I spent Tuesday with a firm that rents tube-handling stations to test labs. They need an electric rotary gripper. Two parallel jaws take a ribbed screw cap, turn it without end to loosen or tighten it, and carry the capped tube. They want 1,500 a year.

Hires are short and the use is hard: a tube every ten seconds, sixteen hours a day. Strangers fit the units, twist the cable and wire the supply backwards. Worn gripping faces are changed between hires with a hand key. Whether a unit is live must show from the front.

Targets:
- Caps of 16 to 27 mm; 30 mm total stroke, closing within 0.5 s; 30 to 100 N at each jaw, set in software.
- Rotation at 2,160 deg/s; 0.5 N m continuous, 1.5 N m peak.
- 1.5 kg carried, fingertips included; 150 N along the axis, pushing or pulling.
- 24 V DC, 24 W continuous, 4 A peak. The station's stop circuit cuts this supply, and a held tube must not drop.
- RS485, two inputs and two outputs, in one cable leaving at the top.
- Dry indoor air, IP40.
- At most 180 mm high without fingertips and cable, the fixed body at most 85 mm deep, 1.7 kg in all.
- Units hang upright in a row at 85 mm pitch, and all may turn with open jaws. The station's walls are cut away below the fixed body.

The stations' holes are fixed:
- Back: two bolts 34 mm apart, either M5 from behind or M4 through from the front; two 3 mm dowels 34 mm apart, 10 mm higher.
- Either side: four M4 on 36 x 20 mm; two 3 mm dowels 36 mm apart at mid-height.
- Top: four M4 on 40 x 48 mm; two 3 mm dowels 40 mm apart.

Our works is a precision machine shop. It has no casting dies, and one fitter builds each unit at a bench.

## Design

**What a capped tube asks of the jaws**

1. The gripping faces are toothed Vs with 35° flanks, which centre a round cap. At friction 0.2, 1.5 kg needs 14.7 × cos 35° / (2 × 0.2) = 30 N a jaw. At 100 N they hold 49 N. A push of 150 N would slip the cap, so the fingertips' feet are 11 mm deep and rest on its top; feet of 5 mm would end 6 mm above it. They reach 3.2 mm over the edge of a 27 mm cap and 4.4 mm over that of a 16 mm one.
2. Turning is harder. 49 N of friction on a 24 mm cap gives 0.59 N m, so 1.5 N m depends on the teeth engaging the cap's ribs.
3. The faces sit 41 mm below the racks that push the jaws. 100 N there tips each jaw with 4.1 N m.

**Gripping while the head turns**

4. The grip motor sits inside a hollow spindle and turns with the head. A fixed motor driving through a coaxial shaft would have to follow the head exactly, because the whole stroke is only 15 / (π × 10) = 0.48 turn of the pinion. The price is a slip ring.
5. The rotation motor stands beside the spindle, 29 mm forward. In line, its 54 mm would raise the 158 mm height to 212 mm, over the limit of 180.
6. One 20-tooth, module 0.5 pinion drives two racks, so the jaws stay centred. Two jaws at 100 N need 2 × 100 × 5 mm = 1.0 N m; the 128:1 gearmotor gives 1.1 N m at 90 rpm.
7. If one jaw touches first, its rack takes everything: 1.1 N m / 5 mm / cos 20° = 234 N. A 7 x 14 x 3.5 bearing right over the teeth carries about 310 N of its 500 N rating and spares the gearbox.

**A tube that stays when the supply goes**

8. A self-locking screw or worm would hold, but its friction would spoil setting 30 to 100 N by motor current. I keep the free-running gears and put a spring-applied brake on the motor's rotor. There 100 N a jaw is only 1.0 / 128 = 7.8 mN m, against the brake's 20.

**Slides that don't eat the grip force**

9. Plain slides 46 mm long would react 4.1 N m as about 134 N at each end. At friction 0.15 that costs 40 N on top of every 100. Crossed rollers of 2 mm avoid this.
10. The sliders lie side by side, each 46 mm long. End to end in the 57 mm head, and standing out 7 mm at most, each could be only 28.5 + 7 − 15 = 20.5 mm.
11. Two roller rows run in each wall and two between the sliders. The last cages fitted are picked by roller grade to take up play. Head and jaws are case-hardened 16MnCr5 with ground raceways; an aluminium head would need separate hard rails.

**Turning the head**

12. The 24 mm gearmotor gives 0.24 N m at 800 rpm and 0.72 N m peak. Through 36 and 80 teeth that is 0.53 and 1.6 N m at 360 rpm, before mesh loss.
13. A 28 mm motor doesn't fit. The front bolts' counterbores leave 26.6 mm between them; the motor's 25 mm hollow leaves 0.8 mm walls.
14. Thin-section bearings of 30 and 25 mm bore sit 18 mm apart with the gear between. A pull goes into the housing's lip. A push works against a wave spring of 260 N.

**Wires through a turning joint**

15. Three motor leads, two brake leads and six encoder leads use 11 of the slip ring's 12 circuits. They are rated 2 A and the small plugs beside them 1 A; holding 100 N takes 0.72 A. The ring is rated 600 rpm against 360.
16. A moulded carrier shuts in the turning plugs and spare lead. A bent bracket stops the stator by its flat, with play, so that it doesn't load the ring.

**Units fitted by strangers**

17. The interface board has a fuse, a reverse-supply block and a surge clamp. The cable's moulded sleeve has an oblong neck in the cap, against twisting. Two windows in the front are for lamps, which the model doesn't have yet.
18. Each gripping insert is hardened stainless steel, held by one M2 screw from below.

**Making 1,500 a year without casting dies**

- Main housing: 6063 extrusion with the outline and motor hollow, since milling that hollow 86 mm deep is slow; then milled for the mounting holes. Gear housing, cap, motor plate and fingertips: milled 6061.
- Spindle, spacer, locknut, magnet holders: turned, with the spindle's seats ground.
- Gear and pinions: turned, broached, hobbed; pinions case-hardened.
- Head, jaws, racks: milled soft, hardened, ground.
- End plates, cage keeper, inserts, bracket: laser cut from sheet.
- Encoder rings, carrier, lamp windows, cable sleeve: small mouldings, drafted where they are deep.
- Drive, interface and encoder boards: FR4, surface mounted but for the through-hole strips that join the first two.
- Bought: gearmotors, brake, bearings, spring, roller cages, slip ring, light barrier, magnets, connectors, key, standoffs, pins and screws.

**Assembly and service**

1. Stack bearings, gear and spacer on the spindle; tighten the locknut to 15 N m.
2. Add grip motor, pinion, encoder, slip ring and carrier on the bench.
3. Lower the spindle into the gear housing; add the spring, then the motor plate with the rotation motor already on it.
4. Fit the main housing with the index flag turned toward the rotation motor.
5. Bolt on the head. Lift the brake from a bench supply and mesh both racks equally far from the middle, with the middle cages and their keeper between the jaws. Add the outer cages and end plates.
6. Fit light barrier, bracket, boards and cap, then fingertips and inserts.

With the cap and boards off, the slip ring's bracket can be reached.

**Check against the brief**

- Caps 16 to 27 mm: met; the flanks touch 4.6 to 7.7 mm from the middle, on the toothed part.
- Stroke: met, 8 mm in and 7 mm out a jaw. Closing: 15 / 43 = 0.35 s plus starting and stopping; to be timed.
- 100 N a jaw: the gearmotor gives 110 N, so met only if racks and slides lose less than 9%; to be tested. A greater loss calls for a stronger gearmotor. 30 N: to be tested.
- 2,160 deg/s: met at 24 V. Full torque at that speed needs 23 V, so a sagging supply costs speed.
- 0.5 and 1.5 N m: met at the spindle only if mesh and bearings lose less than 6%; to be tested. At the cap, also to be tested: a smooth 16 mm cap slips at 49 N × 8 mm = 0.39 N m. If the inserts' teeth don't catch the ribs, their pitch and depth must change.
- 1.5 kg: met at 100 N, 3.3 times over at friction 0.2.
- 150 N along the axis: met at the spindle. Through a held cap a push is met, as each foot presses 75 N on 38 mm² of a flat 27 mm cap, or 2 MPa; a pull is missed, as the cap slips at 49 N. With full grip and torque added, the worst roller is estimated at 3,100 MPa on a 16 mm cap, against 4,000; to be tested. The station must bring the feet down to the cap's top, or a push first slides the cap up to them. It must also raise the unit as a cap unscrews, or the thread forces the cap against the feet, where it can't slip. A pull by friction would need 150 × cos 35° / (2 × 0.2) = 307 N a jaw: does the buyer want 150 N through the cap that way too?
- 24 W continuous: missed at one corner. Full torque at full speed takes 21 mN m × 1,173 rad/s + 3 W = 28 W in the motor alone, so the drive's software, still to be written, must slow the head whenever the unit's mean over ten seconds passes 24 W. Full torque then lasts at no more than (24 − 3) / 0.021 = 1,000 rad/s, 85% of full speed. This stays open: does the buyer accept that speed, or allow more power?
- 4 A peak: about 3.7 A, if the jaws stand still during peak torque; to be tested.
- Supply cut: the set brake holds 2.6 times the load. A cut while the jaws move is to be tested.
- RS485, inputs, outputs and top cable: met with eight cores, two for supply, two for RS485 and four for the inputs and outputs.
- Backwards supply: blocked. One-screw inserts: met. Live lamps: open until they and their feed are added to the interface board. Cable twisting: to be tested.
- Dry indoor air: met with blackened or greased steel. IP40: the spindle's gap is 0.3 mm; to be tested.
- Size: met, 158 mm high and 75.5 mm deep. Mass: met, 1.5 kg.
- 85 mm pitch: met; open jaws sweep 73 mm.
- Mounting holes: met on all faces, with 34 mm at the back, 36 x 20 mm at the sides and 40 x 48 mm on top.
- Ten-second cycle, sixteen hours a day: to be tested, above all slip ring and rollers.
- 1,500 a year: no piece needs a casting die, but the bench time for a unit isn't known and must be taken on the first ones.

Trade-offs I accept:
- Without power the jaws can't be pushed open; a tube is freed by removing an insert. A finger would stay caught too, at up to 100 N, which I don't accept: before release to production the brake needs a hand release that works without tools or supply. That need is missed: the release's path to the turning spindle has to be worked out, and may cost an opening in the housing. The model doesn't have it.
- The rotation axis has no brake, so the unit suits upright use.
- Its encoder sits on the motor, so gear play doesn't show: 0.08 mm at 20 mm radius is 0.23° from the spur pair, plus the reducer's own.
- The open head reaches 11 mm behind the flat back.

design.py (build123d, millimetres) builds the pieces and their assembly, and ends with product, the parts list, where each made piece names the folder of its shop programs. Part 1 of 2:

FILE: design.py
"""Two-axis electric rotary gripper: a head that turns without end, and two parallel jaws in it.

The rotation axis is z. Heights of the body count up from the gear housing's lower face; heights of the
head's pieces count from the head's back, and the jaws slide along the head's y.
"""
import math

from build123d import *


# ---- Body, outside
WIDTH, DEPTH, BACK = 47, 75.5, 25.5  # BACK: from the axis to the flat back
NOSE_R = WIDTH / 2
NOSE_Y = BACK - DEPTH + NOSE_R  # centre of the round front
BACK_CHAMFER, EDGE = 1, 0.3
LEAD = 0.5  # lead-in of seats and spigots
GEAR_H, MAIN_H, CAP_H = 30, 86, 13
MAIN_Z, CAP_Z = GEAR_H, GEAR_H + MAIN_H
TOP_Z = CAP_Z + CAP_H

# ---- Screws and pins: ISO 4762 heads, coarse pitches, clearance holes and counterbores
PITCH = {2: 0.4, 2.5: 0.45, 3: 0.5, 4: 0.7, 5: 0.8}
HEAD_D = {2: 3.8, 2.5: 4.5, 3: 5.5}
KEY_AF = {2: 1.5, 2.5: 2, 3: 2.5}
CLEAR = {2: 2.2, 2.5: 2.7, 3: 3.4}
SINK_D = {2: 4.2, 2.5: 4.8, 3: 5.8}
COUNTERSINK_D = 4.5  # ISO 10642 M2
PAN_D, PAN_H, PAN_CROWN_R, PAN_CROSS = 4, 1.6, 3.2, (2, 0.5, 1)  # ISO 7045 M2
RUN_OUT = 2  # pitches of core hole under a thread
PIN_ROOM = 0.7  # drilled beyond a reamed depth
PRESS = 0.01  # reamed under size where an m6 dowel is pressed in


def both_sides(*points):
    return [(side * x, y) for x, y in points for side in (1, -1)]


def on_circle(radius, count, start=0):
    return [(radius * math.cos(a), radius * math.sin(a)) for a in (math.radians(start + 360 * k / count) for k in range(count))]


# ---- Mounting faces; heights from the main housing's lower end
MOUNT_M, MOUNT_DEEP = 4, 6.5
MOUNT_PIN, MOUNT_PIN_DEEP, MOUNT_SLOT = 3, 3.2, 4
SIDE_Y, SIDE_Z, MOUNT_Z = (17, -19), (9, 29), 19
THROUGH_X, THROUGH_D = 17, 4.2  # passes M4 from the front
THROUGH_SINK_D, THROUGH_SINK_Y = 7.4, -23
FEATHER_X = THROUGH_X + THROUGH_SINK_D / 2  # where a counterbore runs out of the round front
BREAK, BREAK_R, SPOT_R = 0.6, 2.5, 3  # a spot drill breaks the feather edge there
BREAK_TIP = (FEATHER_X - BREAK_R, NOSE_Y - math.sqrt(NOSE_R ** 2 - FEATHER_X ** 2) + BREAK + BREAK_R)
BACK_M, BACK_DEEP = 5, 10
END_MOUNTS = both_sides((20, 21.5), (20, -26.5))  # 40 x 48
END_PINS = both_sides((20, -2.5))

# ---- Housing screws and dowels
FRONT_SCREW = (17, -32)
CAP_SCREWS = both_sides(FRONT_SCREW, (14, 21.5))
CAP_SINK = 3.2
CAP_DOWELS = [(7, 22), (-15.5, -38)]
HOUSING_SCREWS = both_sides(FRONT_SCREW, (19.5, 21.5))
HOUSING_SINK, HOUSING_THREAD = 6, 7
HOUSING_DOWELS = [(20, 15), (-20, -25.5)]
BIG_DOWEL, SMALL_DOWEL = (3, 8), (2.5, 6)

# ---- Rotation drive
MODULE, BACKLASH = 0.5, 0.04
GEAR_TEETH, DRIVE_TEETH = 80, 36
MOTOR_Y = -MODULE * (GEAR_TEETH + DRIVE_TEETH) / 2
BEARING_B = 7
LOWER_BEARING, UPPER_BEARING = (30, 42, BEARING_B), (25, 37, BEARING_B)  # 61806 and 61805
LOWER_Z, UPPER_Z = 2, 20
LIP_H, LIP_D, LIP_RELIEF_D = 1.5, 33.6, 39
FLANGE_D, HEAD_GAP = 33, 1
GEAR_Z, GEAR_L, GEAR_HUB_D, GEAR_WEB, GEAR_FACE = LOWER_Z + BEARING_B, 8.5, 36, 2, 6
GEAR_LAND_D, GEAR_LAND = 33.5, 0.5  # bears on the inner ring only
SEAT_END = 17  # where the spindle steps down to the upper bearing
KEY_W, KEY_L, KEY_IN_SHAFT, KEY_IN_HUB = 3, 6, 1.8, 1.4  # DIN 6885 A
KEY_Z = 12.75
SPACER_Z = GEAR_Z + GEAR_L
SPACER_D, SPACER_FLANGE, INNER_LAND_D = 33, 2, 28.4
NUT_Z, NUT_D, NUT_H, NUT_PITCH, NUT_LAND = UPPER_Z + BEARING_B, 31, 5, 0.75, 0.6  # the locknut is tightened to 15 N m
NUT_SLOT_W, NUT_SLOT_DEEP, NUT_SLOTS = 4, 1.5, 4
# A nested wave spring on the upper outer ring preloads both bearings with 260 N. It is 3.4 high when free
WAVE_D, WAVE_BORE, WAVE_T, WAVE_H, WAVES, WAVE_TURNS = 36.6, 32, 0.35, 1.7, 4, 4
SHOULDER_Z = NUT_Z + WAVE_H
RELIEF_D, RELIEF_Z, RELIEF_W = 24, NUT_Z - 0.4, 1.3
SPINDLE_TOP, SPINDLE_BORE, SPINDLE_FLOOR = NUT_Z + NUT_H + LEAD, 22.2, 8
PINION_BEARING = (7, 14, 3.5)  # 618/7; it shares the head's bore with the spindle's spigot
SPIGOT_D, SPIGOT_H, SPINDLE_THROAT = PINION_BEARING[1], 1.4, 11.4
SLIP = 0.02  # play of a located fit
PLATE_Z, PLATE_SPIGOT, PLATE_LIP_D, PLATE_SHAFT_HOLE = 22, 3, 32.5, 8
PLATE_H, PLATE_WAIST = 7.8, 42.4  # the plate stays under the joint of the housings
MOTOR_Z = PLATE_Z + PLATE_H
PLATE_SCREWS = both_sides((12.5, 20), (16.5, -18.5))
PLATE_EAR, PLATE_NOSE_R, PLATE_FILLET, PLATE_PLAY, PLATE_SINK, PLATE_THREAD = 3.5, 13, 3.5, 0.25, 2.6, 6
DRIVE_PINION_Z, DRIVE_PINION_L, PINION_ROOM_D, PINION_ROOM_Z = 10.3, 7, 22, 9.5

# ---- Gearmotors: brushless motors with planetary reducers; the grip's is a short iron-cored one, sold with a brake behind it
ROTATION_MOTOR = dict(d=24, gearbox=18, motor=36, brake=0, ratio=14, pilot=14, shaft=6, flat=5.5, out=MOTOR_Z - DRIVE_PINION_Z, seat=DRIVE_PINION_L, m=2.5, holes=on_circle(9.5, 3, 30))
GRIP_MOTOR = dict(d=22, gearbox=24, motor=20, brake=10, ratio=128, pilot=12, shaft=4, flat=3.5, out=16, seat=8, m=2, holes=on_circle(9.5, 4))
PILOT_H, MOTOR_THREAD = 2, 5.5
ROTOR_D, ROTOR_STUB_D, ROTOR_STUB = 10, 4, 1.2
REAR_BOSS_D, REAR_BOSS_FLAT, REAR_BOSS_H, REAR_RECESS = 12, 11.3, 0.8, (9, 2.6)
GRIP_MOTOR_SINK = 2.5
ROTATION_REAR = MOTOR_Z + ROTATION_MOTOR["gearbox"] + ROTATION_MOTOR["motor"]
BRAKE_Z = SPINDLE_FLOOR + GRIP_MOTOR["gearbox"] + GRIP_MOTOR["motor"]
GRIP_REAR = BRAKE_Z + GRIP_MOTOR["brake"]
DISC_D, DISC_T, DISC_Z, DISC_LIFT, DISC_HUB = 14, 1.2, 1, 0.05, 6  # the brake's friction disc, on a square hub of the rotor's shaft
BRAKE_GROOVE_W = 3.2  # takes the motor's leads past the brake

# ---- Encoders, index and slip ring
MAGNET_D, MAGNET_H = 6, 2.5
HOLDER_D, HOLDER_SEAT, HOLDER_CUP = 8, 2.5, 2  # lengths on the rotor's stub and round the magnet
RING_D, RING_H, RING_EAR_W, RING_PLAY, DRAFT = 16, 6.5, 4.8, 0.2, 0.5
PEGS, PEG_D, PEG_H, PEG_PLAY = on_circle(7, 4, 45)[:2], 1.5, 1.5, 0.1
ENCODER_SCREWS = both_sides((8.5, 0))
ENCODER_D, ENCODER_T, ENCODER_SOCKET_Y, MOTOR_SOCKET_Y = 23, 1, -5.4, 3.6
LEAD_Y, LEAD_NOTCH_W, LEAD_NOTCH_Y = 9.3, 5.5, 7.8  # where the phase leads leave a motor
CARRIER_Z = GRIP_REAR + RING_H + ENCODER_T
CARRIER_ROOM_D, CARRIER_ROOM_H, CARRIER_HOLE, CARRIER_DRAFT = 20.2, 11.5, 10, 1
LUG_R, LUG_SIZE, LUG_PLAY, LUGS, LUG_START = 10.7, (1, 2, 0.9), 0.2, 3, 30
CRADLE_T, CRADLE_H, CRADLE_ARC, CRADLE_PLAY = 1.5, 6, 120, 0.1
FLAG_Z, FLAG_T, FLAG_R, FLAG_W = CARRIER_Z + CARRIER_ROOM_H, 1.5, 15, 4
SLIP_RING_Z, SLIP_RING_D, SLIP_RING_L = FLAG_Z + FLAG_T, 12.5, 16.5
STUB_D, STUB_FLAT, STUB_L, STUB_PLAY = 6, 5, 4.5, 0.8
BRACKET_GAP, BRACKET_SLOT = 1.5, 8.5  # over the turning capsule, and along its stub's flat: room for the bends' tolerance
BRACKET_Z, BRACKET_T, BRACKET_BEND_R = SLIP_RING_Z + SLIP_RING_L + BRACKET_GAP, 1.2, 1.2
BRACKET_LEG_Y, BRACKET_BAR_Y, BRACKET_FOOT_Y, BRACKET_LEG_X, BRACKET_HUB_R = -12, -4.5, -22, (13.5, 20), 7
BRACKET_SLIT = 2.5  # lets the slip ring's leads in from the side
BRACKET_SCREWS = both_sides((16.75, -18.5))
BRACKET_SET = 0.4  # its slotted feet shift this far each way, to centre it on the stub before its screws are tightened
SENSOR_X, SENSOR_SIZE, SENSOR_SLOT, SENSOR_EAR_T = -16.5, (8, 6, 6.5), (4, 3), 2
SENSOR_SCREWS = [(-17.5, 5.5), (-17.5, -5.5)]
SENSOR_LEAD_X = -19

# ---- Rooms in the main housing and the cap
SPINDLE_ROOM_R, MOTOR_ROOM_R = 13.5, 12.5
NUT_ROOM_D, NUT_ROOM_H = 34, 4.5
WALL = 2.5
BAY_Z, BAY_Y, BAY_R, FLAG_ROOM_R, BAY_TAIL_W = 79, (-24, 10.5), 4.5, 16, 22
SMALL_THREAD = 5.5
BOARD_Z, BOARD_T, STACK_H = 104.4, 1.6, 11
INTERFACE_Z = BOARD_Z + BOARD_T + STACK_H
ROOM_Y, ROOM_NOSE_W, ROOM_R, BOARD_PLAY = (-27.5, 18.5), 26, 3.5, 0.5
CAP_ROOM_W, CAP_ROOM_H = 33, 10
BOARD_RELIEF, SEAT_R = 1, 3.5  # the drive board lies only on the seats round its standoffs
STANDOFFS = both_sides((13.7, 14)) + [(0, -44)]
STANDOFF_D, STANDOFF_THREAD = 5, 6.6

# ---- Boards and plugs. Places are x, y and the turn about z
WIRE_HOLE_D, WIRE_SLOT, WIRE_SLOT_Y, SENSOR_NOTCH = 9, (9, 4), -20, (2.8, 7)
STACK_Y, STACK_PINS, STACK_PITCH, STACK_HOLE, STACK_PIN, STACK_SOCKET_H, STACK_TAIL, STACK_MATE = 14, 8, 2.54, 1, 0.64, 8.5, 3, 6
PHASE_PLUG = dict(ways=3, pitch=1.5, size=(8.3, 6.2, 2))  # side entry, latching, 3.5 A
CABLE_PLUG = dict(ways=8, pitch=2, size=(20, 7.6, 2))  # side entry, latching, 4.5 A
SIGNAL_PLUG = dict(ways=6, pitch=1, size=(8, 2.9, 4.25))  # top entry
ENCODER_PLUG = dict(ways=11, pitch=1, size=(13, 2.9, 4.25))  # top entry
MOTOR_PLUG = dict(ways=5, pitch=1, size=(7, 2.9, 4.25))  # top entry
BRAKE_PLUG = dict(ways=2, pitch=1, size=(4, 2.9, 4.25))  # top entry
SMALL_PLUG = dict(ways=3, pitch=1, size=(5, 2.9, 4.25))  # top entry
PLUG_WALL, PLUG_OUT = 0.4, 2
ROTATION_PHASE_AT, GRIP_PHASE_AT, BRAKE_AT = (0, -28, 0), (12.5, 0, 90), (8, 7.6, 0)
ROTATION_SIGNAL_AT, GRIP_SIGNAL_AT, INDEX_AT, CABLE_AT = (0, -13, 0), (0, 7.3, 0), (-13, 0, 90), (0, -10, 0)

# ---- Lamps and cable
LAMP_X, LAMP_Z, LAMP_D = 5, 3.5, 5.5
LAMP_STEM_D, LAMP_STEM_L, LAMP_SEAT_Y, LAMP_PLAY = 4, 0.8, -48, 0.2
CABLE_D, CABLE_Y = 6, 11
SLEEVE_H, SLEEVE_FOOT_D, SLEEVE_TIP_D, SLEEVE_CORE_D, SLEEVE_WEB = 14.5, 13, 10.5, 7.6, 2.4
SLEEVE_GROOVES, SLEEVE_FIRST, SLEEVE_PITCH, SLEEVE_GROOVE = 4, 2, 3.1, 1.4
SLEEVE_HOLE, SLEEVE_SQUEEZE = (11.5, 8.5), 0.1  # oblong, so that the cable can't be twisted in the cap
SLEEVE_BARB, SLEEVE_BARB_L, SLEEVE_LAND = 0.7, 2.4, 0.8

# ---- Head
HEAD_TURN = -20
HEAD_W, HEAD_L, HEAD_H, HEAD_R = 38, 57, 21, 2
CHANNEL_W, FLOOR_T, RIDGE_W, RIDGE_T = 24.5, 5, 8.5, 6.8
RACE_Z, RACE_GAP = (-8.5, -15.5), 0.8
RACE_X = (CHANNEL_W - RACE_GAP) / 2
RACE_LEAD = 0.3  # lead-in of the raceways' ends
# Two rows between the sliders hold each of them on both outer rows, and against rolling over
MIDDLE_Z = (-11.8, -18.3)  # their Vs run out through the slider's tail for the grinding wheel
HEAD_SCREWS = on_circle(12.5, 4, 45)
HEAD_SINK, HEAD_THREAD, HEAD_DOWEL = 3.1, 5, (12, 3.5)
STOP_PIN, STOP_Y, STOP_SET = (3, 8), 10.5, 1

# ---- Jaws, as they stand on the cap
CLOSE, OPEN = 8, 7  # each jaw's travel from here: 30 in all
RUN = 0.3  # room between slider and head
BAR_X, BAR_Y, TAIL_CHAMFER = (RACE_GAP / 2, CHANNEL_W / 2 - RACE_GAP), (-22, 24), 0.8
BAR_TOP, BAR_STEP, BAR_BOTTOM = -FLOOR_T - RUN, -RIDGE_T - RUN, -20.8
BLOCK_W, BLOCK_Y, BLOCK_TOP, JAW_FACE = 24.5, 8.5, -21.4, -28
CAGE_STOP = (0.65, 1.5)  # land at the tail that ends the cages' run
END_HOLES = [(6.7, -7.5), (6.7, -18.5)]
END_PLATE_T, END_PLATE_X, END_THREAD, TAIL_HOLE = 3, (2, 12), 3.6, (1.6, 1.8)
GRIP_TEETH, GRIP_FACE, GRIP_LAND_D, GRIP_PINION_L = 20, 3.7, 8.4, 10
GRIP_PINION_Z = SPINDLE_FLOOR - GRIP_MOTOR["out"] + GRIP_MOTOR["seat"] - GRIP_PINION_L
GRIP_JOURNAL = GRIP_FACE + RUN  # where the pinion's bearing sits on it
RACK_PITCH_X = MODULE * GRIP_TEETH / 2
RACK_BACK, RACK_L, RACK_H, RACK_Z, RACK_GAPS, RACK_POCKET_R = 8.5, 32, 4, -9.3, 17, 2.2
RACK_PINS, RACK_PIN = [(6.5, 14.3), (6.5, -14.3)], (1.5, 8)
STOP_REACH = STOP_Y + math.sqrt((STOP_PIN[0] / 2) ** 2 - BAR_X[0] ** 2)
RACK_POCKET_Y = (-STOP_REACH - OPEN, STOP_REACH + CLOSE)
ROLLER_D, ROLLER_L, ROLLER_PITCH, CAGE_W, CAGE_T = 2, 1.8, 4, 5, 0.5  # crossed-roller cages of size 2
OUTER_ROLLERS, MIDDLE_ROLLERS, CAGE_Y = 9, 7, 1.5
KEEPER_T, KEEPER_PLAY, EAR_W, EAR_HOLE, EAR_DEEP = 0.6, 0.2, 2, 2.3, 2.5
EAR_Y = MIDDLE_ROLLERS * ROLLER_PITCH / 2 + KEEPER_PLAY + EAR_W / 2

# ---- Fingertips
FINGER_H, FINGER_FOOT, FINGER_OUT, FINGER_BLADE, FINGER_R = 21.5, 11, 19.5, 14, 4  # the foot rests on the cap's top and takes a push
FINGER_SCREWS, FINGER_GRIP, FINGER_THREAD, FINGER_PIN = both_sides((6.5, 14)), 2, 7.6, (0, 16.5)
INSERT_W, INSERT_T, INSERT_BACK, INSERT_R, INSERT_PLAY, INSERT_SCREW = 19, 3, 18.5, 2.1, 0.25, (0, 15.9)
VEE_ANGLE, VEE_FLOOR, TOOTH_PITCH, TOOTH_DEEP, TEETH = 35, 13.3, 1.4, 0.4, (2, 6)  # first and last tooth from the middle
KEY_HOLE = 3.4  # passes the key for the finger screws

# ---- The sample tube that it holds
TUBE_D, TUBE_L, TUBE_WALL = 22, 100, 1
LID_D, LID_H, LID_TOP, LID_RIBS = 24, 20.5, 2, 36
LID_DROP = HEAD_GAP - JAW_FACE + FINGER_FOOT  # from the gear housing to the top of the tube's cap, under the fingertips' feet
LIFT = TUBE_L + LID_TOP + LID_DROP

BASE = (Align.CENTER, Align.CENTER, Align.MIN)
HANG = (Align.CENTER, Align.CENTER, Align.MAX)


# ---- Features that several pieces share; they cut down from the current locations
def sink(d, depth):
    Cylinder(d / 2, depth, align=HANG, mode=Mode.SUBTRACT)


def core_depth(m, depth):
    return depth + RUN_OUT * PITCH[m]


def tapped(m, depth):
    sink(m, depth)
    sink(m - PITCH[m], core_depth(m, depth))


def dowel_hole(d, depth):
    sink(d, depth)
    sink(round(d - 0.2, 1), depth + PIN_ROOM)


def screw_seat(m, head_depth, through):
    sink(SINK_D[m], head_depth)
    sink(CLEAR[m], through)


def lead_in(d, size=LEAD):
    Cone(d / 2, d / 2 + size, size, align=HANG, mode=Mode.SUBTRACT)


def above(z, points=((0, 0),)):
    """Places on a face that looks up."""
    return Locations(*[(x, y, z) for x, y in points])


def below(z, points=((0, 0),)):
    """Places on a face that looks down."""
    return Locations(*[Location((x, y, z), (180, 0, 0)) for x, y in points])


def facing(way, points):
    """Places on a face that looks along way."""
    return Locations(*[Plane(origin=p, z_dir=way).location for p in points])


def turned(*points):
    """Half section of a round piece from (diameter, z) corners."""
    with BuildSketch(Plane.XZ) as section:
        Polygon(*[(d / 2, z) for d, z in points], align=None)
    return section.sketch


def span(x, y, radius=0, mode=Mode.ADD):
    """A rectangle between two x and two y."""
    with Locations((sum(x) / 2, sum(y) / 2)):
        size = abs(x[1] - x[0]), abs(y[1] - y[0])
        RectangleRounded(*size, radius, mode=mode) if radius else Rectangle(*size, mode=mode)


def across(width):
    return -width / 2, width / 2


def corners(sketch):
    """The vertices at which an outline breaks."""
    def breaks(vertex):
        point = Vector(vertex)
        ways = [e.tangent_at(k) for e in sketch.edges() for k in (0, 1) if (e.position_at(k) - point).length < 1e-5]
        return len(ways) == 2 and ways[0].cross(ways[1]).length > 0.01
    return [v for v in sketch.vertices() if breaks(v)]


# ---- Outlines
def body_outline():
    with BuildSketch() as outline:
        span(across(WIDTH), (NOSE_Y, BACK))
        chamfer(outline.vertices().group_by(Axis.Y)[-1], BACK_CHAMFER)
        with Locations((0, NOSE_Y)):
            Circle(NOSE_R)
    return outline.sketch


def cavity_outline():
    """The hollow of the extrusion, round both gearmotors."""
    with BuildSketch() as outline:
        with Locations((0, MOTOR_Y)):
            Circle(MOTOR_ROOM_R)
        span(across(2 * MOTOR_ROOM_R), (MOTOR_Y, 0))
        Circle(SPINDLE_ROOM_R)
    return outline.sketch


def bay_outline():
    """Room for index flag, light barrier and slip ring."""
    with BuildSketch() as outline:
        span(across(WIDTH - 2 * WALL), BAY_Y, BAY_R)
        span(across(BAY_TAIL_W), (0, ROOM_Y[1]), BAY_R)
        Circle(FLAG_ROOM_R)
    return outline.sketch


def room_outline(width, play=0):
    """Room for a board, clear of the cap screws; with play, the board itself."""
    with BuildSketch() as outline:
        with Locations((0, NOSE_Y)):
            Circle(NOSE_R - WALL - play)
        span(across(ROOM_NOSE_W - 2 * play), (-DEPTH, ROOM_Y[0] + ROOM_R), mode=Mode.INTERSECT)
        fillet(outline.vertices().group_by(Axis.Y)[0], ROOM_R - play)
        span(across(width - 2 * play), (ROOM_Y[0] + play, ROOM_Y[1] - play), ROOM_R - play)
    return outline.sketch


def relief_outline():
    seat = STANDOFFS[-1][1]
    with BuildSketch() as outline:
        span(across(WIDTH - 2 * WALL), (ROOM_Y[0], 0), ROOM_R)
        span(across(ROOM_NOSE_W), (seat + SEAT_R, 0), ROOM_R)
        for side in (1, -1):
            span((side * SEAT_R, side * ROOM_NOSE_W / 2), (seat, 0), ROOM_R)
    return outline.sketch


def plate_outline(play=0):
    rear, front = PLATE_SCREWS[0], PLATE_SCREWS[2]
    ear, nose = PLATE_EAR + play, PLATE_NOSE_R + play
    dx, dy = front[0], front[1] - MOTOR_Y
    flank = math.atan2(dy, dx) - math.acos((nose - ear) / math.hypot(dx, dy))  # the flank touches ear and nose
    touch = [(x + r * math.cos(flank), y + r * math.sin(flank)) for (x, y), r in (((0, MOTOR_Y), nose), (front, ear))]
    with BuildSketch() as outline:
        with BuildLine():
            RadiusArc((0, MOTOR_Y - nose), touch[0], -nose)
            Line(*touch)
            RadiusArc(touch[1], (front[0] + ear, front[1]), -ear)
            Polyline((front[0] + ear, front[1]), (front[0] + ear, 0), (rear[0] + ear, 0), (rear[0] + ear, rear[1]))
            RadiusArc((rear[0] + ear, rear[1]), (rear[0], rear[1] + ear), -ear)
            Polyline((rear[0], rear[1] + ear), (0, rear[1] + ear), (0, MOTOR_Y - nose))
        make_face()
        mirror(about=Plane.YZ)
        Circle(PLATE_WAIST / 2 + play)
        fillet(corners(outline), PLATE_FILLET - play)
    return outline.sketch


def gear_outline(teeth):
    """Involute teeth of 20 degrees; the first points along x."""
    pitch, angle = MODULE * teeth / 2, math.radians(20)
    base, tip, root = pitch * math.cos(angle), pitch + MODULE, pitch - 1.25 * MODULE
    start = max(base, root)

    def at(radius, turn):
        return radius * math.cos(turn), radius * math.sin(turn)

    def half(radius):
        pressure = math.acos(min(base / radius, 1))
        return (math.pi * MODULE / 2 - BACKLASH) / (2 * pitch) + math.tan(angle) - angle - math.tan(pressure) + pressure

    step = 2 * math.pi / teeth
    with BuildLine() as tooth:
        for side in (-1, 1):
            ThreePointArc(*[at(r, side * half(r)) for r in (start, pitch, tip)])
            if start > root:
                Line(at(root, side * half(start)), at(start, side * half(start)))
        ThreePointArc(at(tip, -half(tip)), at(tip, 0), at(tip, half(tip)))
        ThreePointArc(at(root, half(start)), at(root, step / 2), at(root, step - half(start)))
    with BuildSketch() as outline:
        make_face([edge.rotate(Axis.Z, 360 * k / teeth) for k in range(teeth) for edge in tooth.edges()])
    return outline.sketch


def d_outline(d, over_flat):
    """A round with one flat, on its +x side."""
    with BuildSketch() as outline:
        Circle(d / 2)
        span((over_flat - d / 2, d), across(d), mode=Mode.SUBTRACT)
    return outline.sketch


def race(x, z, play=0, mode=Mode.SUBTRACT):
    """The square that a row of rollers runs in: half of it is the V groove on either side."""
    with Locations((x, z)):
        Rectangle(ROLLER_D - 2 * play, ROLLER_D - 2 * play, rotation=45, mode=mode)


def sleeve_neck_outline(more=0):
    with BuildSketch() as outline:
        SlotOverall(*[size + 2 * more for size in SLEEVE_HOLE], rotation=90)
    return outline.sketch


# ---- Housings
def make_gear_housing():
    with BuildPart() as housing:
        extrude(body_outline(), amount=GEAR_H)
        chamfer(housing.edges().group_by(Axis.Z)[0] + housing.edges().group_by(Axis.Z)[-1], EDGE)
        extrude(Plane.XY.offset(PLATE_Z) * plate_outline(PLATE_PLAY), amount=GEAR_H - PLATE_Z, mode=Mode.SUBTRACT)
        with above(PLATE_Z):
            sink(LOWER_BEARING[1], PLATE_Z - LOWER_Z)
            sink(LIP_RELIEF_D, PLATE_Z - LIP_H)
            sink(LIP_D, PLATE_Z)
            lead_in(LOWER_BEARING[1], EDGE)
        with above(PLATE_Z, [(0, MOTOR_Y)]):
            sink(PINION_ROOM_D, PLATE_Z - PINION_ROOM_Z)
        with above(PLATE_Z, PLATE_SCREWS):
            tapped(2.5, PLATE_THREAD)
        with above(GEAR_H, HOUSING_DOWELS):
            dowel_hole(BIG_DOWEL[0] - PRESS, BIG_DOWEL[1] / 2 + LEAD)
        with below(0, HOUSING_SCREWS):
            screw_seat(3, HOUSING_SINK, GEAR_H)
    return housing.part


def make_main_housing():
    with BuildPart() as housing:
        extrude(body_outline(), amount=MAIN_H)
        chamfer(housing.edges().group_by(Axis.Z)[0] + housing.edges().group_by(Axis.Z)[-1], EDGE)
        extrude(cavity_outline(), amount=MAIN_H, mode=Mode.SUBTRACT)
        # lower end
        with below(0):
            sink(NUT_ROOM_D, NUT_ROOM_H)
        with below(0, HOUSING_SCREWS):
            tapped(3, HOUSING_THREAD)
        with below(0, HOUSING_DOWELS):
            dowel_hole(BIG_DOWEL[0] + SLIP, BIG_DOWEL[1] / 2)
        # upper end
        extrude(Plane.XY.offset(MAIN_H) * room_outline(WIDTH - 2 * WALL), amount=BOARD_Z - CAP_Z, mode=Mode.SUBTRACT)
        extrude(Plane.XY.offset(BOARD_Z - MAIN_Z) * relief_outline(), amount=-BOARD_RELIEF, mode=Mode.SUBTRACT)
        extrude(Plane.XY.offset(BOARD_Z - MAIN_Z) * bay_outline(), amount=BAY_Z - BOARD_Z, mode=Mode.SUBTRACT)
        with above(MAIN_H, CAP_SCREWS):
            tapped(3, HOUSING_THREAD)
        with above(MAIN_H, CAP_DOWELS):
            dowel_hole(SMALL_DOWEL[0] - PRESS, SMALL_DOWEL[1] / 2 + LEAD)
        with above(BOARD_Z - MAIN_Z, STANDOFFS):
            tapped(2.5, STANDOFF_THREAD)
        with above(BAY_Z - MAIN_Z, BRACKET_SCREWS + SENSOR_SCREWS):
            tapped(2, SMALL_THREAD)
        for side in (1, -1):
            # side mounting: four threads, a dowel hole and a dowel slot
            x = side * WIDTH / 2
            with facing((side, 0, 0), [(x, y, z) for y in SIDE_Y for z in SIDE_Z]):
                tapped(MOUNT_M, MOUNT_DEEP)
            with BuildSketch(Plane.YZ.offset(x)):
                with Locations((SIDE_Y[0], MOUNT_Z)):
                    Circle((MOUNT_PIN + SLIP) / 2)
                with Locations((SIDE_Y[1], MOUNT_Z)):
                    SlotOverall(MOUNT_SLOT, MOUNT_PIN + SLIP)
            extrude(amount=-side * MOUNT_PIN_DEEP, mode=Mode.SUBTRACT)
            # front and back mounting
            x = side * THROUGH_X
            with facing((0, -1, 0), [(x, BACK - DEPTH, MOUNT_Z)]):
                sink(THROUGH_SINK_D, THROUGH_SINK_Y - BACK + DEPTH)
                sink(THROUGH_D, DEPTH)
            with facing((0, -1, 0), [(side * BREAK_TIP[0], BREAK_TIP[1], MOUNT_Z)]):
                Cone(0, SPOT_R, SPOT_R, align=BASE, mode=Mode.SUBTRACT)
                with above(SPOT_R):
                    Cylinder(SPOT_R, NOSE_R, align=BASE, mode=Mode.SUBTRACT)
            with facing((0, 1, 0), [(x, BACK, MOUNT_Z)]):
                sink(BACK_M, BACK_DEEP)
            with facing((0, 1, 0), [(x, BACK, SIDE_Z[1])]):
                dowel_hole(MOUNT_PIN + SLIP, MOUNT_PIN_DEEP)
    return housing.part


def make_end_cap():
    with BuildPart() as cap:
        extrude(body_outline(), amount=CAP_H)
        chamfer(cap.edges().group_by(Axis.Z)[0] + cap.edges().group_by(Axis.Z)[-1], EDGE)
        extrude(room_outline(CAP_ROOM_W), amount=CAP_ROOM_H, mode=Mode.SUBTRACT)
        with above(CAP_H, CAP_SCREWS):
            screw_seat(3, CAP_SINK, CAP_H)
        with above(CAP_H, END_MOUNTS):
            tapped(MOUNT_M, MOUNT_DEEP)
        with above(CAP_H, END_PINS):
            dowel_hole(MOUNT_PIN + SLIP, MOUNT_PIN_DEEP)
        extrude(Pos(0, CABLE_Y, CAP_H) * sleeve_neck_outline(), amount=-CAP_H, mode=Mode.SUBTRACT)
        chamfer(cap.edges(Select.LAST).group_by(Axis.Z)[-1], EDGE)
        with below(0, CAP_DOWELS):
            dowel_hole(SMALL_DOWEL[0] + SLIP, SMALL_DOWEL[1] / 2)
        with facing((0, -1, 0), [(side * LAMP_X, BACK - DEPTH, LAMP_Z) for side in (1, -1)]):
            sink(LAMP_D, LAMP_SEAT_Y - BACK + DEPTH)
            sink(LAMP_STEM_D, 2 * WALL)
    return cap.part


def make_motor_plate():
    """Carries the upper bearing, its wave spring and the rotation gearmotor; its spigot enters the lower bearing's seat."""
    with BuildPart() as plate:
        Cylinder((LOWER_BEARING[1] - SLIP) / 2, PLATE_SPIGOT, align=HANG)
        chamfer(plate.edges().group_by(Axis.Z)[0], EDGE)
        extrude(plate_outline(), amount=PLATE_H)
        with below(-PLATE_SPIGOT):
            sink(UPPER_BEARING[1], SHOULDER_Z - PLATE_Z + PLATE_SPIGOT)
            sink(PLATE_LIP_D, PLATE_H + PLATE_SPIGOT)
            lead_in(UPPER_BEARING[1])
        with above(PLATE_H, PLATE_SCREWS):
            screw_seat(2.5, PLATE_SINK, PLATE_H)
        with above(PLATE_H, [(0, MOTOR_Y)]):
            sink(ROTATION_MOTOR["pilot"] + SLIP, PILOT_H + LEAD)
            sink(PLATE_SHAFT_HOLE, PLATE_H)
            lead_in(ROTATION_MOTOR["pilot"] + SLIP, EDGE)
        with below(0, [(x, MOTOR_Y + y) for x, y in ROTATION_MOTOR["holes"]]):
            screw_seat(2.5, PLATE_SINK, PLATE_H)
    return plate.part


def make_lamp_window():
    """Along z, with its seat at z = 0; its face follows the cap's round front."""
    with BuildPart() as window:
        Cylinder((LAMP_D - LAMP_PLAY) / 2, WALL, align=BASE)
        with Locations(Location((-LAMP_X, 0, LAMP_SEAT_Y - NOSE_Y), (90, 0, 0))):
            Cylinder(NOSE_R, 2 * LAMP_D, mode=Mode.INTERSECT)
        Cylinder((LAMP_STEM_D - LAMP_PLAY) / 2, LAMP_STEM_L, align=HANG)
    return window.part


def make_strain_relief():
    """Moulded onto the cable's sheath, with which it fuses; its collar snaps through the cap."""
    neck = CAP_H - CAP_ROOM_H
    with BuildPart() as sleeve:
        Cone(SLEEVE_FOOT_D / 2, SLEEVE_TIP_D / 2, SLEEVE_H, align=BASE)
        extrude(sleeve_neck_outline(SLEEVE_SQUEEZE), amount=-neck)
        extrude(Plane.XY.offset(-neck) * sleeve_neck_outline(SLEEVE_BARB), amount=-SLEEVE_BARB_L)
        chamfer(sleeve.edges().group_by(Axis.Z)[0], SLEEVE_BARB_L - SLEEVE_LAND, 1.5 * SLEEVE_BARB)
        with above(SLEEVE_H):
            sink(CABLE_D, SLEEVE_H + neck + SLEEVE_BARB_L)
        with BuildSketch(*[Plane.XY.offset(SLEEVE_FIRST + k * SLEEVE_PITCH) for k in range(SLEEVE_GROOVES)]):
            Circle(SLEEVE_FOOT_D)
            Circle(SLEEVE_CORE_D / 2, mode=Mode.SUBTRACT)
            Rectangle(SLEEVE_WEB, 3 * SLEEVE_FOOT_D, mode=Mode.SUBTRACT)
        extrude(amount=SLEEVE_GROOVE, mode=Mode.SUBTRACT)
    return sleeve.part


# ---- Rotation axis
def spindle_outside():
    """(diameter, z) from the tail to the nose."""
    lower, upper, nose = LOWER_BEARING[0], UPPER_BEARING[0], -HEAD_GAP
    return [(upper - 2 * LEAD, SPINDLE_TOP), (upper, SPINDLE_TOP - LEAD), (upper, SEAT_END), (lower - 2 * LEAD, SEAT_END), (lower, SEAT_END - LEAD), (lower, LOWER_Z),
            (FLANGE_D, LOWER_Z), (FLANGE_D, nose), (SPIGOT_D - SLIP, nose), (SPIGOT_D - SLIP, nose - SPIGOT_H + EDGE), (SPIGOT_D - SLIP - 2 * EDGE, nose - SPIGOT_H)]


def spindle_inside():
    pilot, seat = GRIP_MOTOR["pilot"] + SLIP, SPINDLE_FLOOR - PILOT_H - LEAD
    return [(SPINDLE_BORE + 2 * EDGE, SPINDLE_TOP), (SPINDLE_BORE, SPINDLE_TOP - EDGE), (SPINDLE_BORE, SPINDLE_FLOOR), (pilot + 2 * EDGE, SPINDLE_FLOOR),
            (pilot, SPINDLE_FLOOR - EDGE), (pilot, seat), (SPINDLE_THROAT, seat), (SPINDLE_THROAT, -HEAD_GAP - SPIGOT_H)]


def make_spindle():
    with BuildPart() as spindle:
        revolve(turned(*spindle_outside(), *reversed(spindle_inside())), Axis.Z)
        revolve(turned((RELIEF_D, RELIEF_Z), (FLANGE_D, RELIEF_Z), (FLANGE_D, RELIEF_Z + RELIEF_W), (RELIEF_D, RELIEF_Z + RELIEF_W)), Axis.Z, mode=Mode.SUBTRACT)
        with BuildSketch(Plane.YZ.offset(LOWER_BEARING[0] / 2)):
            with Locations((0, KEY_Z)):
                SlotOverall(KEY_L, KEY_W, rotation=90)
        extrude(amount=-KEY_IN_SHAFT, mode=Mode.SUBTRACT)
        with below(-HEAD_GAP, GRIP_MOTOR["holes"]):
            screw_seat(2, GRIP_MOTOR_SINK, SPINDLE_FLOOR + HEAD_GAP)
        with below(-HEAD_GAP, HEAD_SCREWS):
            tapped(3, HEAD_THREAD)
        with below(-HEAD_GAP, [HEAD_DOWEL]):
            dowel_hole(SMALL_DOWEL[0] - PRESS, SMALL_DOWEL[1] / 2 + LEAD)
    return spindle.part


def make_spindle_gear():
    bore = LOWER_BEARING[0] + SLIP
    with BuildPart() as gear:
        Cylinder(GEAR_LAND_D / 2, GEAR_LAND, align=BASE)
        with above(GEAR_LAND):
            Cylinder(GEAR_HUB_D / 2, GEAR_L - GEAR_LAND, align=BASE)
        extrude(Plane.XY.offset(GEAR_WEB) * gear_outline(GEAR_TEETH), amount=GEAR_FACE)
        with above(GEAR_L):
            sink(bore, GEAR_L)
            lead_in(bore, EDGE)
        with below(0):
            lead_in(bore, EDGE)
        with BuildSketch():
            span((0, LOWER_BEARING[0] / 2 + KEY_IN_HUB), across(KEY_W + SLIP))
        extrude(amount=GEAR_L, mode=Mode.SUBTRACT)
    return gear.part


def make_spacer():
    """Steps down from the gear's hub to the upper bearing's inner ring."""
    bore, length = UPPER_BEARING[0] + 2 * SLIP, UPPER_Z - SPACER_Z
    with BuildPart() as spacer:
        revolve(turned((bore, 0), (SPACER_D, 0), (SPACER_D, SPACER_FLANGE), (INNER_LAND_D, SPACER_FLANGE), (INNER_LAND_D, length), (bore, length)), Axis.Z)
    return spacer.part


def make_locknut():
    with BuildPart() as nut:
        revolve(turned((UPPER_BEARING[0], 0), (INNER_LAND_D, 0), (INNER_LAND_D, NUT_LAND), (NUT_D, NUT_LAND), (NUT_D, NUT_H), (UPPER_BEARING[0], NUT_H)), Axis.Z)
        with above(NUT_H):
            with PolarLocations(NUT_D / 2, NUT_SLOTS):  # for a face spanner
                Box(NUT_D / 2, NUT_SLOT_W, NUT_SLOT_DEEP, align=HANG, mode=Mode.SUBTRACT)
    return nut.part


def shaft_hole(motor):
    return d_outline(motor["shaft"] + 2 * SLIP, motor["flat"] + 2 * SLIP)


def make_drive_pinion():
    with BuildPart() as pinion:
        extrude(gear_outline(DRIVE_TEETH), amount=DRIVE_PINION_L)
        extrude(shaft_hole(ROTATION_MOTOR), amount=DRIVE_PINION_L, mode=Mode.SUBTRACT)
    return pinion.part


def grip_hub_outside():
    """(diameter, z) from the hub's end to the teeth."""
    hub = PINION_BEARING[0]
    return [(hub - 2 * EDGE, GRIP_PINION_L), (hub, GRIP_PINION_L - EDGE), (hub, GRIP_JOURNAL), (GRIP_LAND_D, GRIP_JOURNAL), (GRIP_LAND_D, GRIP_FACE)]


def make_grip_pinion():
    """Its hub runs in a bearing right over the racks, which takes the load when one jaw touches first."""
    with BuildPart() as pinion:
        extrude(gear_outline(GRIP_TEETH), amount=GRIP_FACE)
        revolve(turned((0, GRIP_PINION_L), *grip_hub_outside(), (0, GRIP_FACE)), Axis.Z)
        extrude(shaft_hole(GRIP_MOTOR), amount=GRIP_PINION_L, mode=Mode.SUBTRACT)
    return pinion.part


def make_magnet_holder():
    """Centres the magnet on a rotor's stub; it goes on until the magnet meets the stub's end, at z = 0."""
    with BuildPart() as holder:
        with above(-HOLDER_SEAT):
            Cylinder(HOLDER_D / 2, HOLDER_SEAT + HOLDER_CUP, align=BASE)
        with above(HOLDER_CUP):
            sink(MAGNET_D + 2 * SLIP, HOLDER_CUP)
            sink(ROTOR_STUB_D + SLIP, HOLDER_SEAT + HOLDER_CUP)
            lead_in(MAGNET_D + 2 * SLIP, EDGE)
        with below(-HOLDER_SEAT):
            lead_in(ROTOR_STUB_D + SLIP, EDGE)
    return holder.part


def make_encoder_ring():
    """A motor's flatted rear boss centres and clocks it, and its two pegs hold the encoder board over the magnet."""
    with BuildPart() as ring:
        with BuildSketch() as outline:
            Circle(RING_D / 2)
            SlotCenterToCenter(2 * ENCODER_SCREWS[0][0], RING_EAR_W)
            fillet(corners(outline), 1)
        extrude(amount=RING_H, taper=DRAFT)
        extrude(d_outline(REAR_BOSS_D + RING_PLAY, REAR_BOSS_FLAT + RING_PLAY), amount=RING_H, taper=-DRAFT, mode=Mode.SUBTRACT)
        with above(RING_H, ENCODER_SCREWS):
            sink(CLEAR[2], RING_H)
        with above(RING_H, PEGS):
            Cylinder(PEG_D / 2, PEG_H, align=BASE)
        chamfer(ring.edges().group_by(Axis.Z)[-1], EDGE)
    return ring.part


def make_slip_ring_carrier():
    """A cup that stands on the grip encoder's board, with three lugs in its notches. It shuts in the plugs and leads that turn,
    cradles the slip ring, and breaks the light barrier once a turn with its flag."""
    top, bore = CARRIER_ROOM_H + FLAG_T, SLIP_RING_D + CRADLE_PLAY
    with BuildPart() as carrier:
        with BuildSketch(Plane.XY.offset(CARRIER_ROOM_H)) as lid:
            Circle(ENCODER_D / 2)
            span(across(FLAG_W), (-FLAG_R, 0))
            fillet(corners(lid), 1)
        extrude(amount=FLAG_T)
        with BuildSketch(Plane.XY.offset(CARRIER_ROOM_H)):
            Circle(ENCODER_D / 2)
        extrude(amount=-CARRIER_ROOM_H, taper=CARRIER_DRAFT)
        with BuildSketch() as room:
            Circle(CARRIER_ROOM_D / 2)
            with Locations(*[(2 * x, y) for x, y in ENCODER_SCREWS]):
                SlotCenterToCenter(2 * ENCODER_SCREWS[0][0], RING_EAR_W, mode=Mode.SUBTRACT)
            fillet(corners(room), LEAD)
        extrude(amount=CARRIER_ROOM_H, taper=CARRIER_DRAFT, mode=Mode.SUBTRACT)
        with BuildSketch(Plane.XY.offset(top)):
            for middle in (90, 270):
                SlotArc(Edge.make_circle((bore + CRADLE_T) / 2, start_angle=middle - CRADLE_ARC / 2, end_angle=middle + CRADLE_ARC / 2), CRADLE_T)
        extrude(amount=CRADLE_H, taper=CARRIER_DRAFT)
        chamfer(carrier.edges().group_by(Axis.Z)[-1], EDGE)
        with PolarLocations(LUG_R, LUGS, LUG_START):
            Box(*LUG_SIZE, align=HANG)
        with above(top):
            sink(CARRIER_HOLE, FLAG_T)
        with above(top, ENCODER_SCREWS):
            sink(CLEAR[2], FLAG_T)
        with above(CARRIER_ROOM_H, ENCODER_SCREWS):
            Cone(CLEAR[2] / 2 + CARRIER_ROOM_H * math.tan(math.radians(CARRIER_DRAFT)), CLEAR[2] / 2, CARRIER_ROOM_H, align=HANG, mode=Mode.SUBTRACT)
    return carrier.part


def bracket_outline(stretch=0):
    """Seen from above; with its legs stretched, the flat blank."""
    with BuildSketch() as outline:
        Circle(BRACKET_HUB_R)
        span(across(2 * BRACKET_LEG_X[1]), (BRACKET_LEG_Y + 2 * BRACKET_T, BRACKET_BAR_Y))
        for side in (1, -1):
            span([side * x for x in BRACKET_LEG_X], (BRACKET_FOOT_Y - stretch, BRACKET_BAR_Y))
        fillet(outline.vertices().group_by(Axis.Y)[0], 2)
        with Locations(((STUB_FLAT - STUB_D) / 2, 0)):
            RectangleRounded(STUB_FLAT + STUB_PLAY, BRACKET_SLOT, BRACKET_T, mode=Mode.SUBTRACT)
        span(across(BRACKET_SLIT), (0, BRACKET_HUB_R), mode=Mode.SUBTRACT)
        with Locations(*[(x, y - stretch) for x, y in BRACKET_SCREWS]):
            SlotCenterToCenter(2 * BRACKET_SET, CLEAR[2], mode=Mode.SUBTRACT)
    return outline.sketch


def make_slip_ring_bracket():
    """Keeps the slip ring's stator from turning by its flat, and lets it float."""
    rise, half = BRACKET_Z - BAY_Z, BRACKET_T / 2
    with BuildPart() as bracket:
        with BuildSketch(Plane.YZ):
            with BuildLine():
                FilletPolyline((BRACKET_FOOT_Y, half), (BRACKET_LEG_Y - half, half), (BRACKET_LEG_Y - half, rise + half), (2 * BRACKET_HUB_R, rise + half), radius=BRACKET_BEND_R + half)
            trace(line_width=BRACKET_T)
        extrude(amount=WIDTH / 2, both=True)
        extrude(bracket_outline(), amount=rise + BRACKET_T, mode=Mode.INTERSECT)
    return bracket.part


# ---- Head and jaws
def head_outline():
    with BuildSketch() as outline:
        RectangleRounded(HEAD_W, HEAD_L, HEAD_R)
    return outline.sketch

def make_head():
    races = both_sides(*[(RACE_X, z) for z in RACE_Z])
    with BuildPart() as head:
        with BuildSketch(Plane.XZ):
            span(across(HEAD_W), (-HEAD_H, 0))
            span(across(CHANNEL_W), (-HEAD_H, -FLOOR_T), mode=Mode.SUBTRACT)
            span(across(RIDGE_W), (-RIDGE_T, 0))
            for x, z in races:
                race(x, z)
        extrude(amount=HEAD_L / 2, both=True)
        extrude(head_outline(), amount=-HEAD_H, mode=Mode.INTERSECT)
        for end in (1, -1):
            with facing((0, end, 0), [(x, end * HEAD_L / 2, z) for x, z in races]):
                lead_in(ROLLER_D, RACE_LEAD)
        with above(0):
            sink(SPIGOT_D, RIDGE_T)
            lead_in(SPIGOT_D, EDGE)
        with above(0, [HEAD_DOWEL]):
            dowel_hole(SMALL_DOWEL[0] + SLIP, SMALL_DOWEL[1] / 2)
        with above(0, [(0, STOP_Y), (0, -STOP_Y)]):
            sink(STOP_PIN[0], RIDGE_T)
        with below(-RIDGE_T, [(0, EAR_Y), (0, -EAR_Y)]):
            sink(EAR_HOLE, EAR_DEEP)
        with below(-FLOOR_T, HEAD_SCREWS):
            screw_seat(3, HEAD_SINK, FLOOR_T)
    return head.part


def rack_pocket_outline():
    with BuildSketch() as outline:
        span((-RACK_POCKET_R, RACK_BACK), RACK_POCKET_Y, RACK_POCKET_R)
    return outline.sketch


def make_jaw():
    """A slider in one half of the channel, with the jaw block that reaches over its neighbour."""
    with BuildPart() as jaw:
        with BuildSketch(Plane.XZ.offset(-BAR_Y[1])):
            span((BAR_X[0], BAR_X[1] + CAGE_STOP[0]), (BAR_BOTTOM, BAR_TOP))
            span((0, RIDGE_W / 2 + RUN), (BAR_STEP, 0), mode=Mode.SUBTRACT)
            for z in MIDDLE_Z:
                race(0, z)
            for z in RACE_Z:  # the same V, drawn larger so that it opens on through the tail's land
                race(RACE_X + RACE_GAP * math.sqrt(2), z, -RACE_GAP)
        extrude(amount=BAR_Y[1] - BAR_Y[0])
        with BuildSketch(Plane.XY.offset(BAR_BOTTOM)):  # room for the roller cages, and the tail's chamfer
            span((BAR_X[1], HEAD_W), (BAR_Y[0] + CAGE_STOP[1], BAR_Y[1]))
            Polygon((BAR_X[0], BAR_Y[0]), (BAR_X[0] + TAIL_CHAMFER, BAR_Y[0]), (BAR_X[0], BAR_Y[0] + TAIL_CHAMFER), align=None)
        extrude(amount=HEAD_H, mode=Mode.SUBTRACT)
        with BuildSketch(Plane.XZ.offset(-BAR_Y[1])):
            span(BAR_X, (BLOCK_TOP, BAR_BOTTOM))
            span(across(BLOCK_W), (JAW_FACE, BLOCK_TOP))
        extrude(amount=BAR_Y[1] - BLOCK_Y)
        extrude(rack_pocket_outline(), amount=RACK_Z, mode=Mode.SUBTRACT)
        with above(RACK_Z, RACK_PINS):
            sink(RACK_PIN[0], RACK_PIN[1] - RACK_H + LEAD)
        with facing((0, 1, 0), [(x, BAR_Y[1], z) for x, z in END_HOLES]):
            tapped(2, END_THREAD)
        with facing((0, 1, 0), [(RACE_X, BAR_Y[1], z) for z in RACE_Z]):
            lead_in(ROLLER_D, RACE_LEAD)
        with facing((0, -1, 0), [(x, BAR_Y[0], z) for x, z in END_HOLES]):
            sink(*TAIL_HOLE)
        with below(JAW_FACE, FINGER_SCREWS):
            tapped(3, FINGER_THREAD)
        with below(JAW_FACE, [FINGER_PIN]):
            dowel_hole(SMALL_DOWEL[0] - PRESS, SMALL_DOWEL[1] / 2 + LEAD)
    return jaw.part


def make_rack():
    slope, pitch = math.tan(math.radians(20)), math.pi * MODULE
    tip, root = RACK_PITCH_X - MODULE, RACK_PITCH_X + 1.25 * MODULE
    half = pitch / 4 + BACKLASH / 2
    with BuildPart() as rack:
        with BuildSketch():
            span((tip, RACK_BACK), across(RACK_L))
            with GridLocations(0, pitch, 1, RACK_GAPS):
                Polygon(*[(x, side * (half + (RACK_PITCH_X - x) * slope)) for x, side in ((tip, -1), (root, -1), (root, 1), (tip, 1))], align=None, mode=Mode.SUBTRACT)
            with Locations(*RACK_PINS):
                Circle(RACK_PIN[0] / 2, mode=Mode.SUBTRACT)
        extrude(amount=RACK_H)
    return rack.part


def end_plate_outline():
    """x across the head, y up."""
    with BuildSketch() as outline:
        span(END_PLATE_X, (BAR_BOTTOM, BAR_TOP), 0.5)
        span((0, RIDGE_W / 2 + RUN), (BAR_STEP, 0), mode=Mode.SUBTRACT)
        for z in RACE_Z:
            race(RACE_X, z, RUN, Mode.ADD)
        with Locations(*END_HOLES):
            Circle(CLEAR[2] / 2, mode=Mode.SUBTRACT)
    return outline.sketch


def make_end_plate():
    """Keeps the cages in, with a tongue in each of the head's raceways."""
    with BuildPart() as plate:
        extrude(end_plate_outline(), amount=END_PLATE_T)
    return plate.part


def keeper_outline():
    """x along the head, y up."""
    with BuildSketch() as outline:
        span(across(2 * EAR_Y), (MIDDLE_Z[1] + CAGE_W / 2 + KEEPER_PLAY, MIDDLE_Z[0] - CAGE_W / 2 - KEEPER_PLAY))
        for y in (EAR_Y, -EAR_Y):
            span((y - EAR_W / 2, y + EAR_W / 2), (BAR_BOTTOM + RUN, EAR_DEEP - RIDGE_T - LEAD), LEAD)
    return outline.sketch


def make_cage_keeper():
    """Between two jaws that move apart the middle cages stand still; it keeps them from creeping, with its ears in two holes of the head."""
    with BuildPart() as keeper:
        extrude(keeper_outline(), amount=KEEPER_T)
    return keeper.part


def finger_outline():
    with BuildSketch() as outline:
        span(across(BLOCK_W), (BLOCK_Y, FINGER_OUT))
        fillet(outline.vertices().group_by(Axis.Y)[-1], FINGER_R)
    return outline.sketch


def insert_pocket_outline():
    with BuildSketch() as outline:
        span(across(INSERT_W + 2 * INSERT_PLAY), (BLOCK_Y, INSERT_BACK), INSERT_R)
    return outline.sketch


def make_fingertip():
    with BuildPart() as finger:
        extrude(finger_outline(), amount=-FINGER_H)
        with BuildSketch(Plane.XY.offset(-FINGER_FOOT)):
            span(across(HEAD_W), (0, FINGER_BLADE))
        extrude(amount=-FINGER_H, mode=Mode.SUBTRACT)
        extrude(Plane.XY.offset(-FINGER_H) * insert_pocket_outline(), amount=INSERT_T, mode=Mode.SUBTRACT)
        with below(-FINGER_H, FINGER_SCREWS):
            screw_seat(3, FINGER_H - FINGER_GRIP, FINGER_H)
        with below(INSERT_T - FINGER_H, [INSERT_SCREW]):
            tapped(2, SMALL_THREAD + LEAD)
        with above(0, [FINGER_PIN]):
            dowel_hole(SMALL_DOWEL[0] + SLIP, SMALL_DOWEL[1] / 2)
    return finger.part


def insert_outline():
    """A toothed V that centres caps of 14 to 30 mm; both sides of each tooth fall toward its middle."""
    slope = math.tan(math.radians(VEE_ANGLE))
    root = LID_D / 2 / math.cos(math.radians(VEE_ANGLE))
    steps = [(k * TOOTH_PITCH / 2, TOOTH_DEEP * (k % 2)) for k in range(2 * TEETH[0], 2 * TEETH[1] + 1)]
    flank = [((root - VEE_FLOOR) / slope, VEE_FLOOR), *[(x, root - x * slope + deep) for x, deep in steps], ((root - BLOCK_Y) / slope, BLOCK_Y), (INSERT_W / 2, BLOCK_Y)]
    with BuildSketch() as outline:
        Polygon(*flank, (INSERT_W / 2, INSERT_BACK), (-INSERT_W / 2, INSERT_BACK), *[(-x, y) for x, y in reversed(flank)], align=None)
        fillet(outline.vertices().group_by(Axis.Y)[-1], INSERT_R + INSERT_PLAY)
    return outline.sketch


def make_grip_insert():
    with BuildPart() as insert:
        extrude(insert_outline(), amount=INSERT_T)
        with below(0, [INSERT_SCREW]):
            CounterSinkHole(CLEAR[2] / 2, COUNTERSINK_D / 2, counter_sink_angle=90)
        with above(INSERT_T, FINGER_SCREWS):
            sink(KEY_HOLE, INSERT_T)
    return insert.part


# ---- Boards, bare
STACK_PLACES = [((k - (STACK_PINS - 1) / 2) * STACK_PITCH, row * STACK_PITCH / 2) for k in range(STACK_PINS) for row in (-1, 1)]


def drive_board_outline():
    edge = -WIDTH / 2 + WALL + BOARD_PLAY
    with BuildSketch() as outline:
        add(room_outline(WIDTH - 2 * WALL, BOARD_PLAY))
        Circle(WIRE_HOLE_D / 2, mode=Mode.SUBTRACT)
        with Locations((0, WIRE_SLOT_Y)):
            SlotOverall(*WIRE_SLOT, mode=Mode.SUBTRACT)
        span((edge - WALL, edge + SENSOR_NOTCH[0]), across(SENSOR_NOTCH[1]), 1, mode=Mode.SUBTRACT)
    return outline.sketch


def interface_board_outline():
    return room_outline(CAP_ROOM_W, BOARD_PLAY)


def encoder_board_outline():
    with BuildSketch() as outline:
        Circle(ENCODER_D / 2)
        span(across(LEAD_NOTCH_W), (LEAD_NOTCH_Y, ENCODER_D), 1, mode=Mode.SUBTRACT)
        with PolarLocations(ENCODER_D / 2, LUGS, LUG_START):
            RectangleRounded(2 * (ENCODER_D / 2 - LUG_R + LUG_SIZE[0]), LUG_SIZE[1] + LUG_PLAY, LEAD, mode=Mode.SUBTRACT)
        with Locations(*PEGS):
            Circle((PEG_D + PEG_PLAY) / 2, mode=Mode.SUBTRACT)
    return outline.sketch


def stacked_board(outline):
    with BuildPart() as board:
        extrude(outline, amount=BOARD_T)
        with above(BOARD_T, STANDOFFS):
            sink(CLEAR[2.5], BOARD_T)
        with above(BOARD_T, [(x, STACK_Y + y) for x, y in STACK_PLACES]):
            sink(STACK_HOLE, BOARD_T)
    return board.part


def make_drive_board():
    return stacked_board(drive_board_outline())


def make_interface_board():
    return stacked_board(interface_board_outline())


def make_encoder_board():
    with BuildPart() as board:
        extrude(encoder_board_outline(), amount=ENCODER_T)
        with above(ENCODER_T, ENCODER_SCREWS):
            sink(CLEAR[2], ENCODER_T)
    return board.part


# ---- Bought pieces
def encoder_seat(rear):
    """The flatted boss and the two threads on a gearmotor's rear face."""
    extrude(Plane.XY.offset(rear) * d_outline(REAR_BOSS_D, REAR_BOSS_FLAT), amount=REAR_BOSS_H)
    with above(rear + REAR_BOSS_H):
        sink(*REAR_RECESS)
    with above(rear, ENCODER_SCREWS):
        sink(2, MOTOR_THREAD + LEAD)


def make_motor_case(motor):
    """The gearbox's face lies on z = 0, and the shaft points down."""
    rear = motor["gearbox"] + motor["motor"]
    with BuildPart() as case:
        Cylinder(motor["d"] / 2, motor["gearbox"], align=BASE)
        chamfer(case.edges().filter_by(GeomType.CIRCLE), EDGE)
        with above(motor["gearbox"]):
            Cylinder(motor["d"] / 2 - 0.1, motor["motor"], align=BASE)
        if not motor["brake"]:
            encoder_seat(rear)
        Cylinder(motor["pilot"] / 2, PILOT_H, align=HANG)
        with below(-PILOT_H):
            sink(motor["shaft"] + 2 * SLIP, PILOT_H + motor["gearbox"] / 2)
        with below(motor["gearbox"] / 2):
            sink(ROTOR_STUB_D + 2 * SLIP, rear)
        with above(rear - 4):
            sink(ROTOR_D + 1, motor["motor"] - 8)
        with below(0, motor["holes"]):
            sink(motor["m"], MOTOR_THREAD + LEAD)
    return case.part


def make_brake():
    """Its springs clamp the disc unless its coil is fed. Coil, springs and armature are left out, and the disc is drawn free"""
    length = GRIP_MOTOR["brake"]
    with BuildPart() as brake:
        Cylinder(GRIP_MOTOR["d"] / 2, length, align=BASE)
        encoder_seat(length)
        with above(length):
            sink(ROTOR_STUB_D + 2 * SLIP, length)
        with above(DISC_Z + DISC_T + DISC_LIFT):
            sink(DISC_D + LEAD, DISC_T + 2 * DISC_LIFT)
        with BuildSketch():
            span(across(BRAKE_GROOVE_W), (LEAD_NOTCH_Y, GRIP_MOTOR["d"]), LEAD)
        extrude(amount=length, mode=Mode.SUBTRACT)
    return brake.part


def make_brake_disc():
    with BuildPart() as disc:
        Cylinder(DISC_D / 2, DISC_T, align=BASE)
        Box(DISC_HUB + SLIP, DISC_HUB + SLIP, DISC_T, align=BASE, mode=Mode.SUBTRACT)
    return disc.part


def make_motor_shaft(motor):
    with BuildPart() as shaft:
        with above(-motor["out"]):
            Cylinder(motor["shaft"] / 2, motor["out"] + motor["gearbox"] / 2 - 0.05, align=BASE)
        with BuildSketch(Plane.XY.offset(-motor["out"])):
            span((motor["flat"] - motor["shaft"] / 2, motor["shaft"]), across(motor["shaft"]))
        extrude(amount=motor["seat"], mode=Mode.SUBTRACT)
    return shaft.part


def make_motor_rotor(motor):
    rear = motor["gearbox"] + motor["motor"]
    with BuildPart() as rotor:
        with above(rear + motor["brake"] + ROTOR_STUB):
            Cylinder(ROTOR_STUB_D / 2, motor["brake"] + motor["motor"] + motor["gearbox"] / 2 + ROTOR_STUB - 0.05, align=HANG)
        with above(rear - 4.05):
            Cylinder(ROTOR_D / 2, motor["motor"] - 8.1, align=HANG)
        if motor["brake"]:
            with above(rear + DISC_Z):
                Box(DISC_HUB, DISC_HUB, DISC_T, align=BASE)
    return rotor.part


def make_bearing_ring(size, outer):
    circle, ball, width = (size[0] + size[1]) / 2, (size[1] - size[0]) / 4, size[2]
    inside, outside = (circle + 0.6 * ball, size[1]) if outer else (size[0], circle - 0.6 * ball)
    with BuildPart() as ring:
        with BuildSketch(Plane.XZ) as section:
            span((inside / 2, outside / 2), (0, width))
            chamfer(section.vertices(), ball / 10)
            with Locations((circle / 2, width / 2)):
                Circle(0.52 * ball, mode=Mode.SUBTRACT)
        revolve(axis=Axis.Z)
    return ring.part


def make_bearing_balls(size, count):
    circle, ball, width = (size[0] + size[1]) / 2, (size[1] - size[0]) / 4, size[2]
    with BuildPart() as balls:
        with BuildSketch(Plane.XZ):
            with Locations((circle / 2, width / 2 + 0.2 * ball)):
                Rectangle(0.35 * ball, 0.8 * ball)
        revolve(axis=Axis.Z)
        with above(width / 2):
            with PolarLocations(circle / 2, count):
                Sphere(ball / 2)
    return balls.part
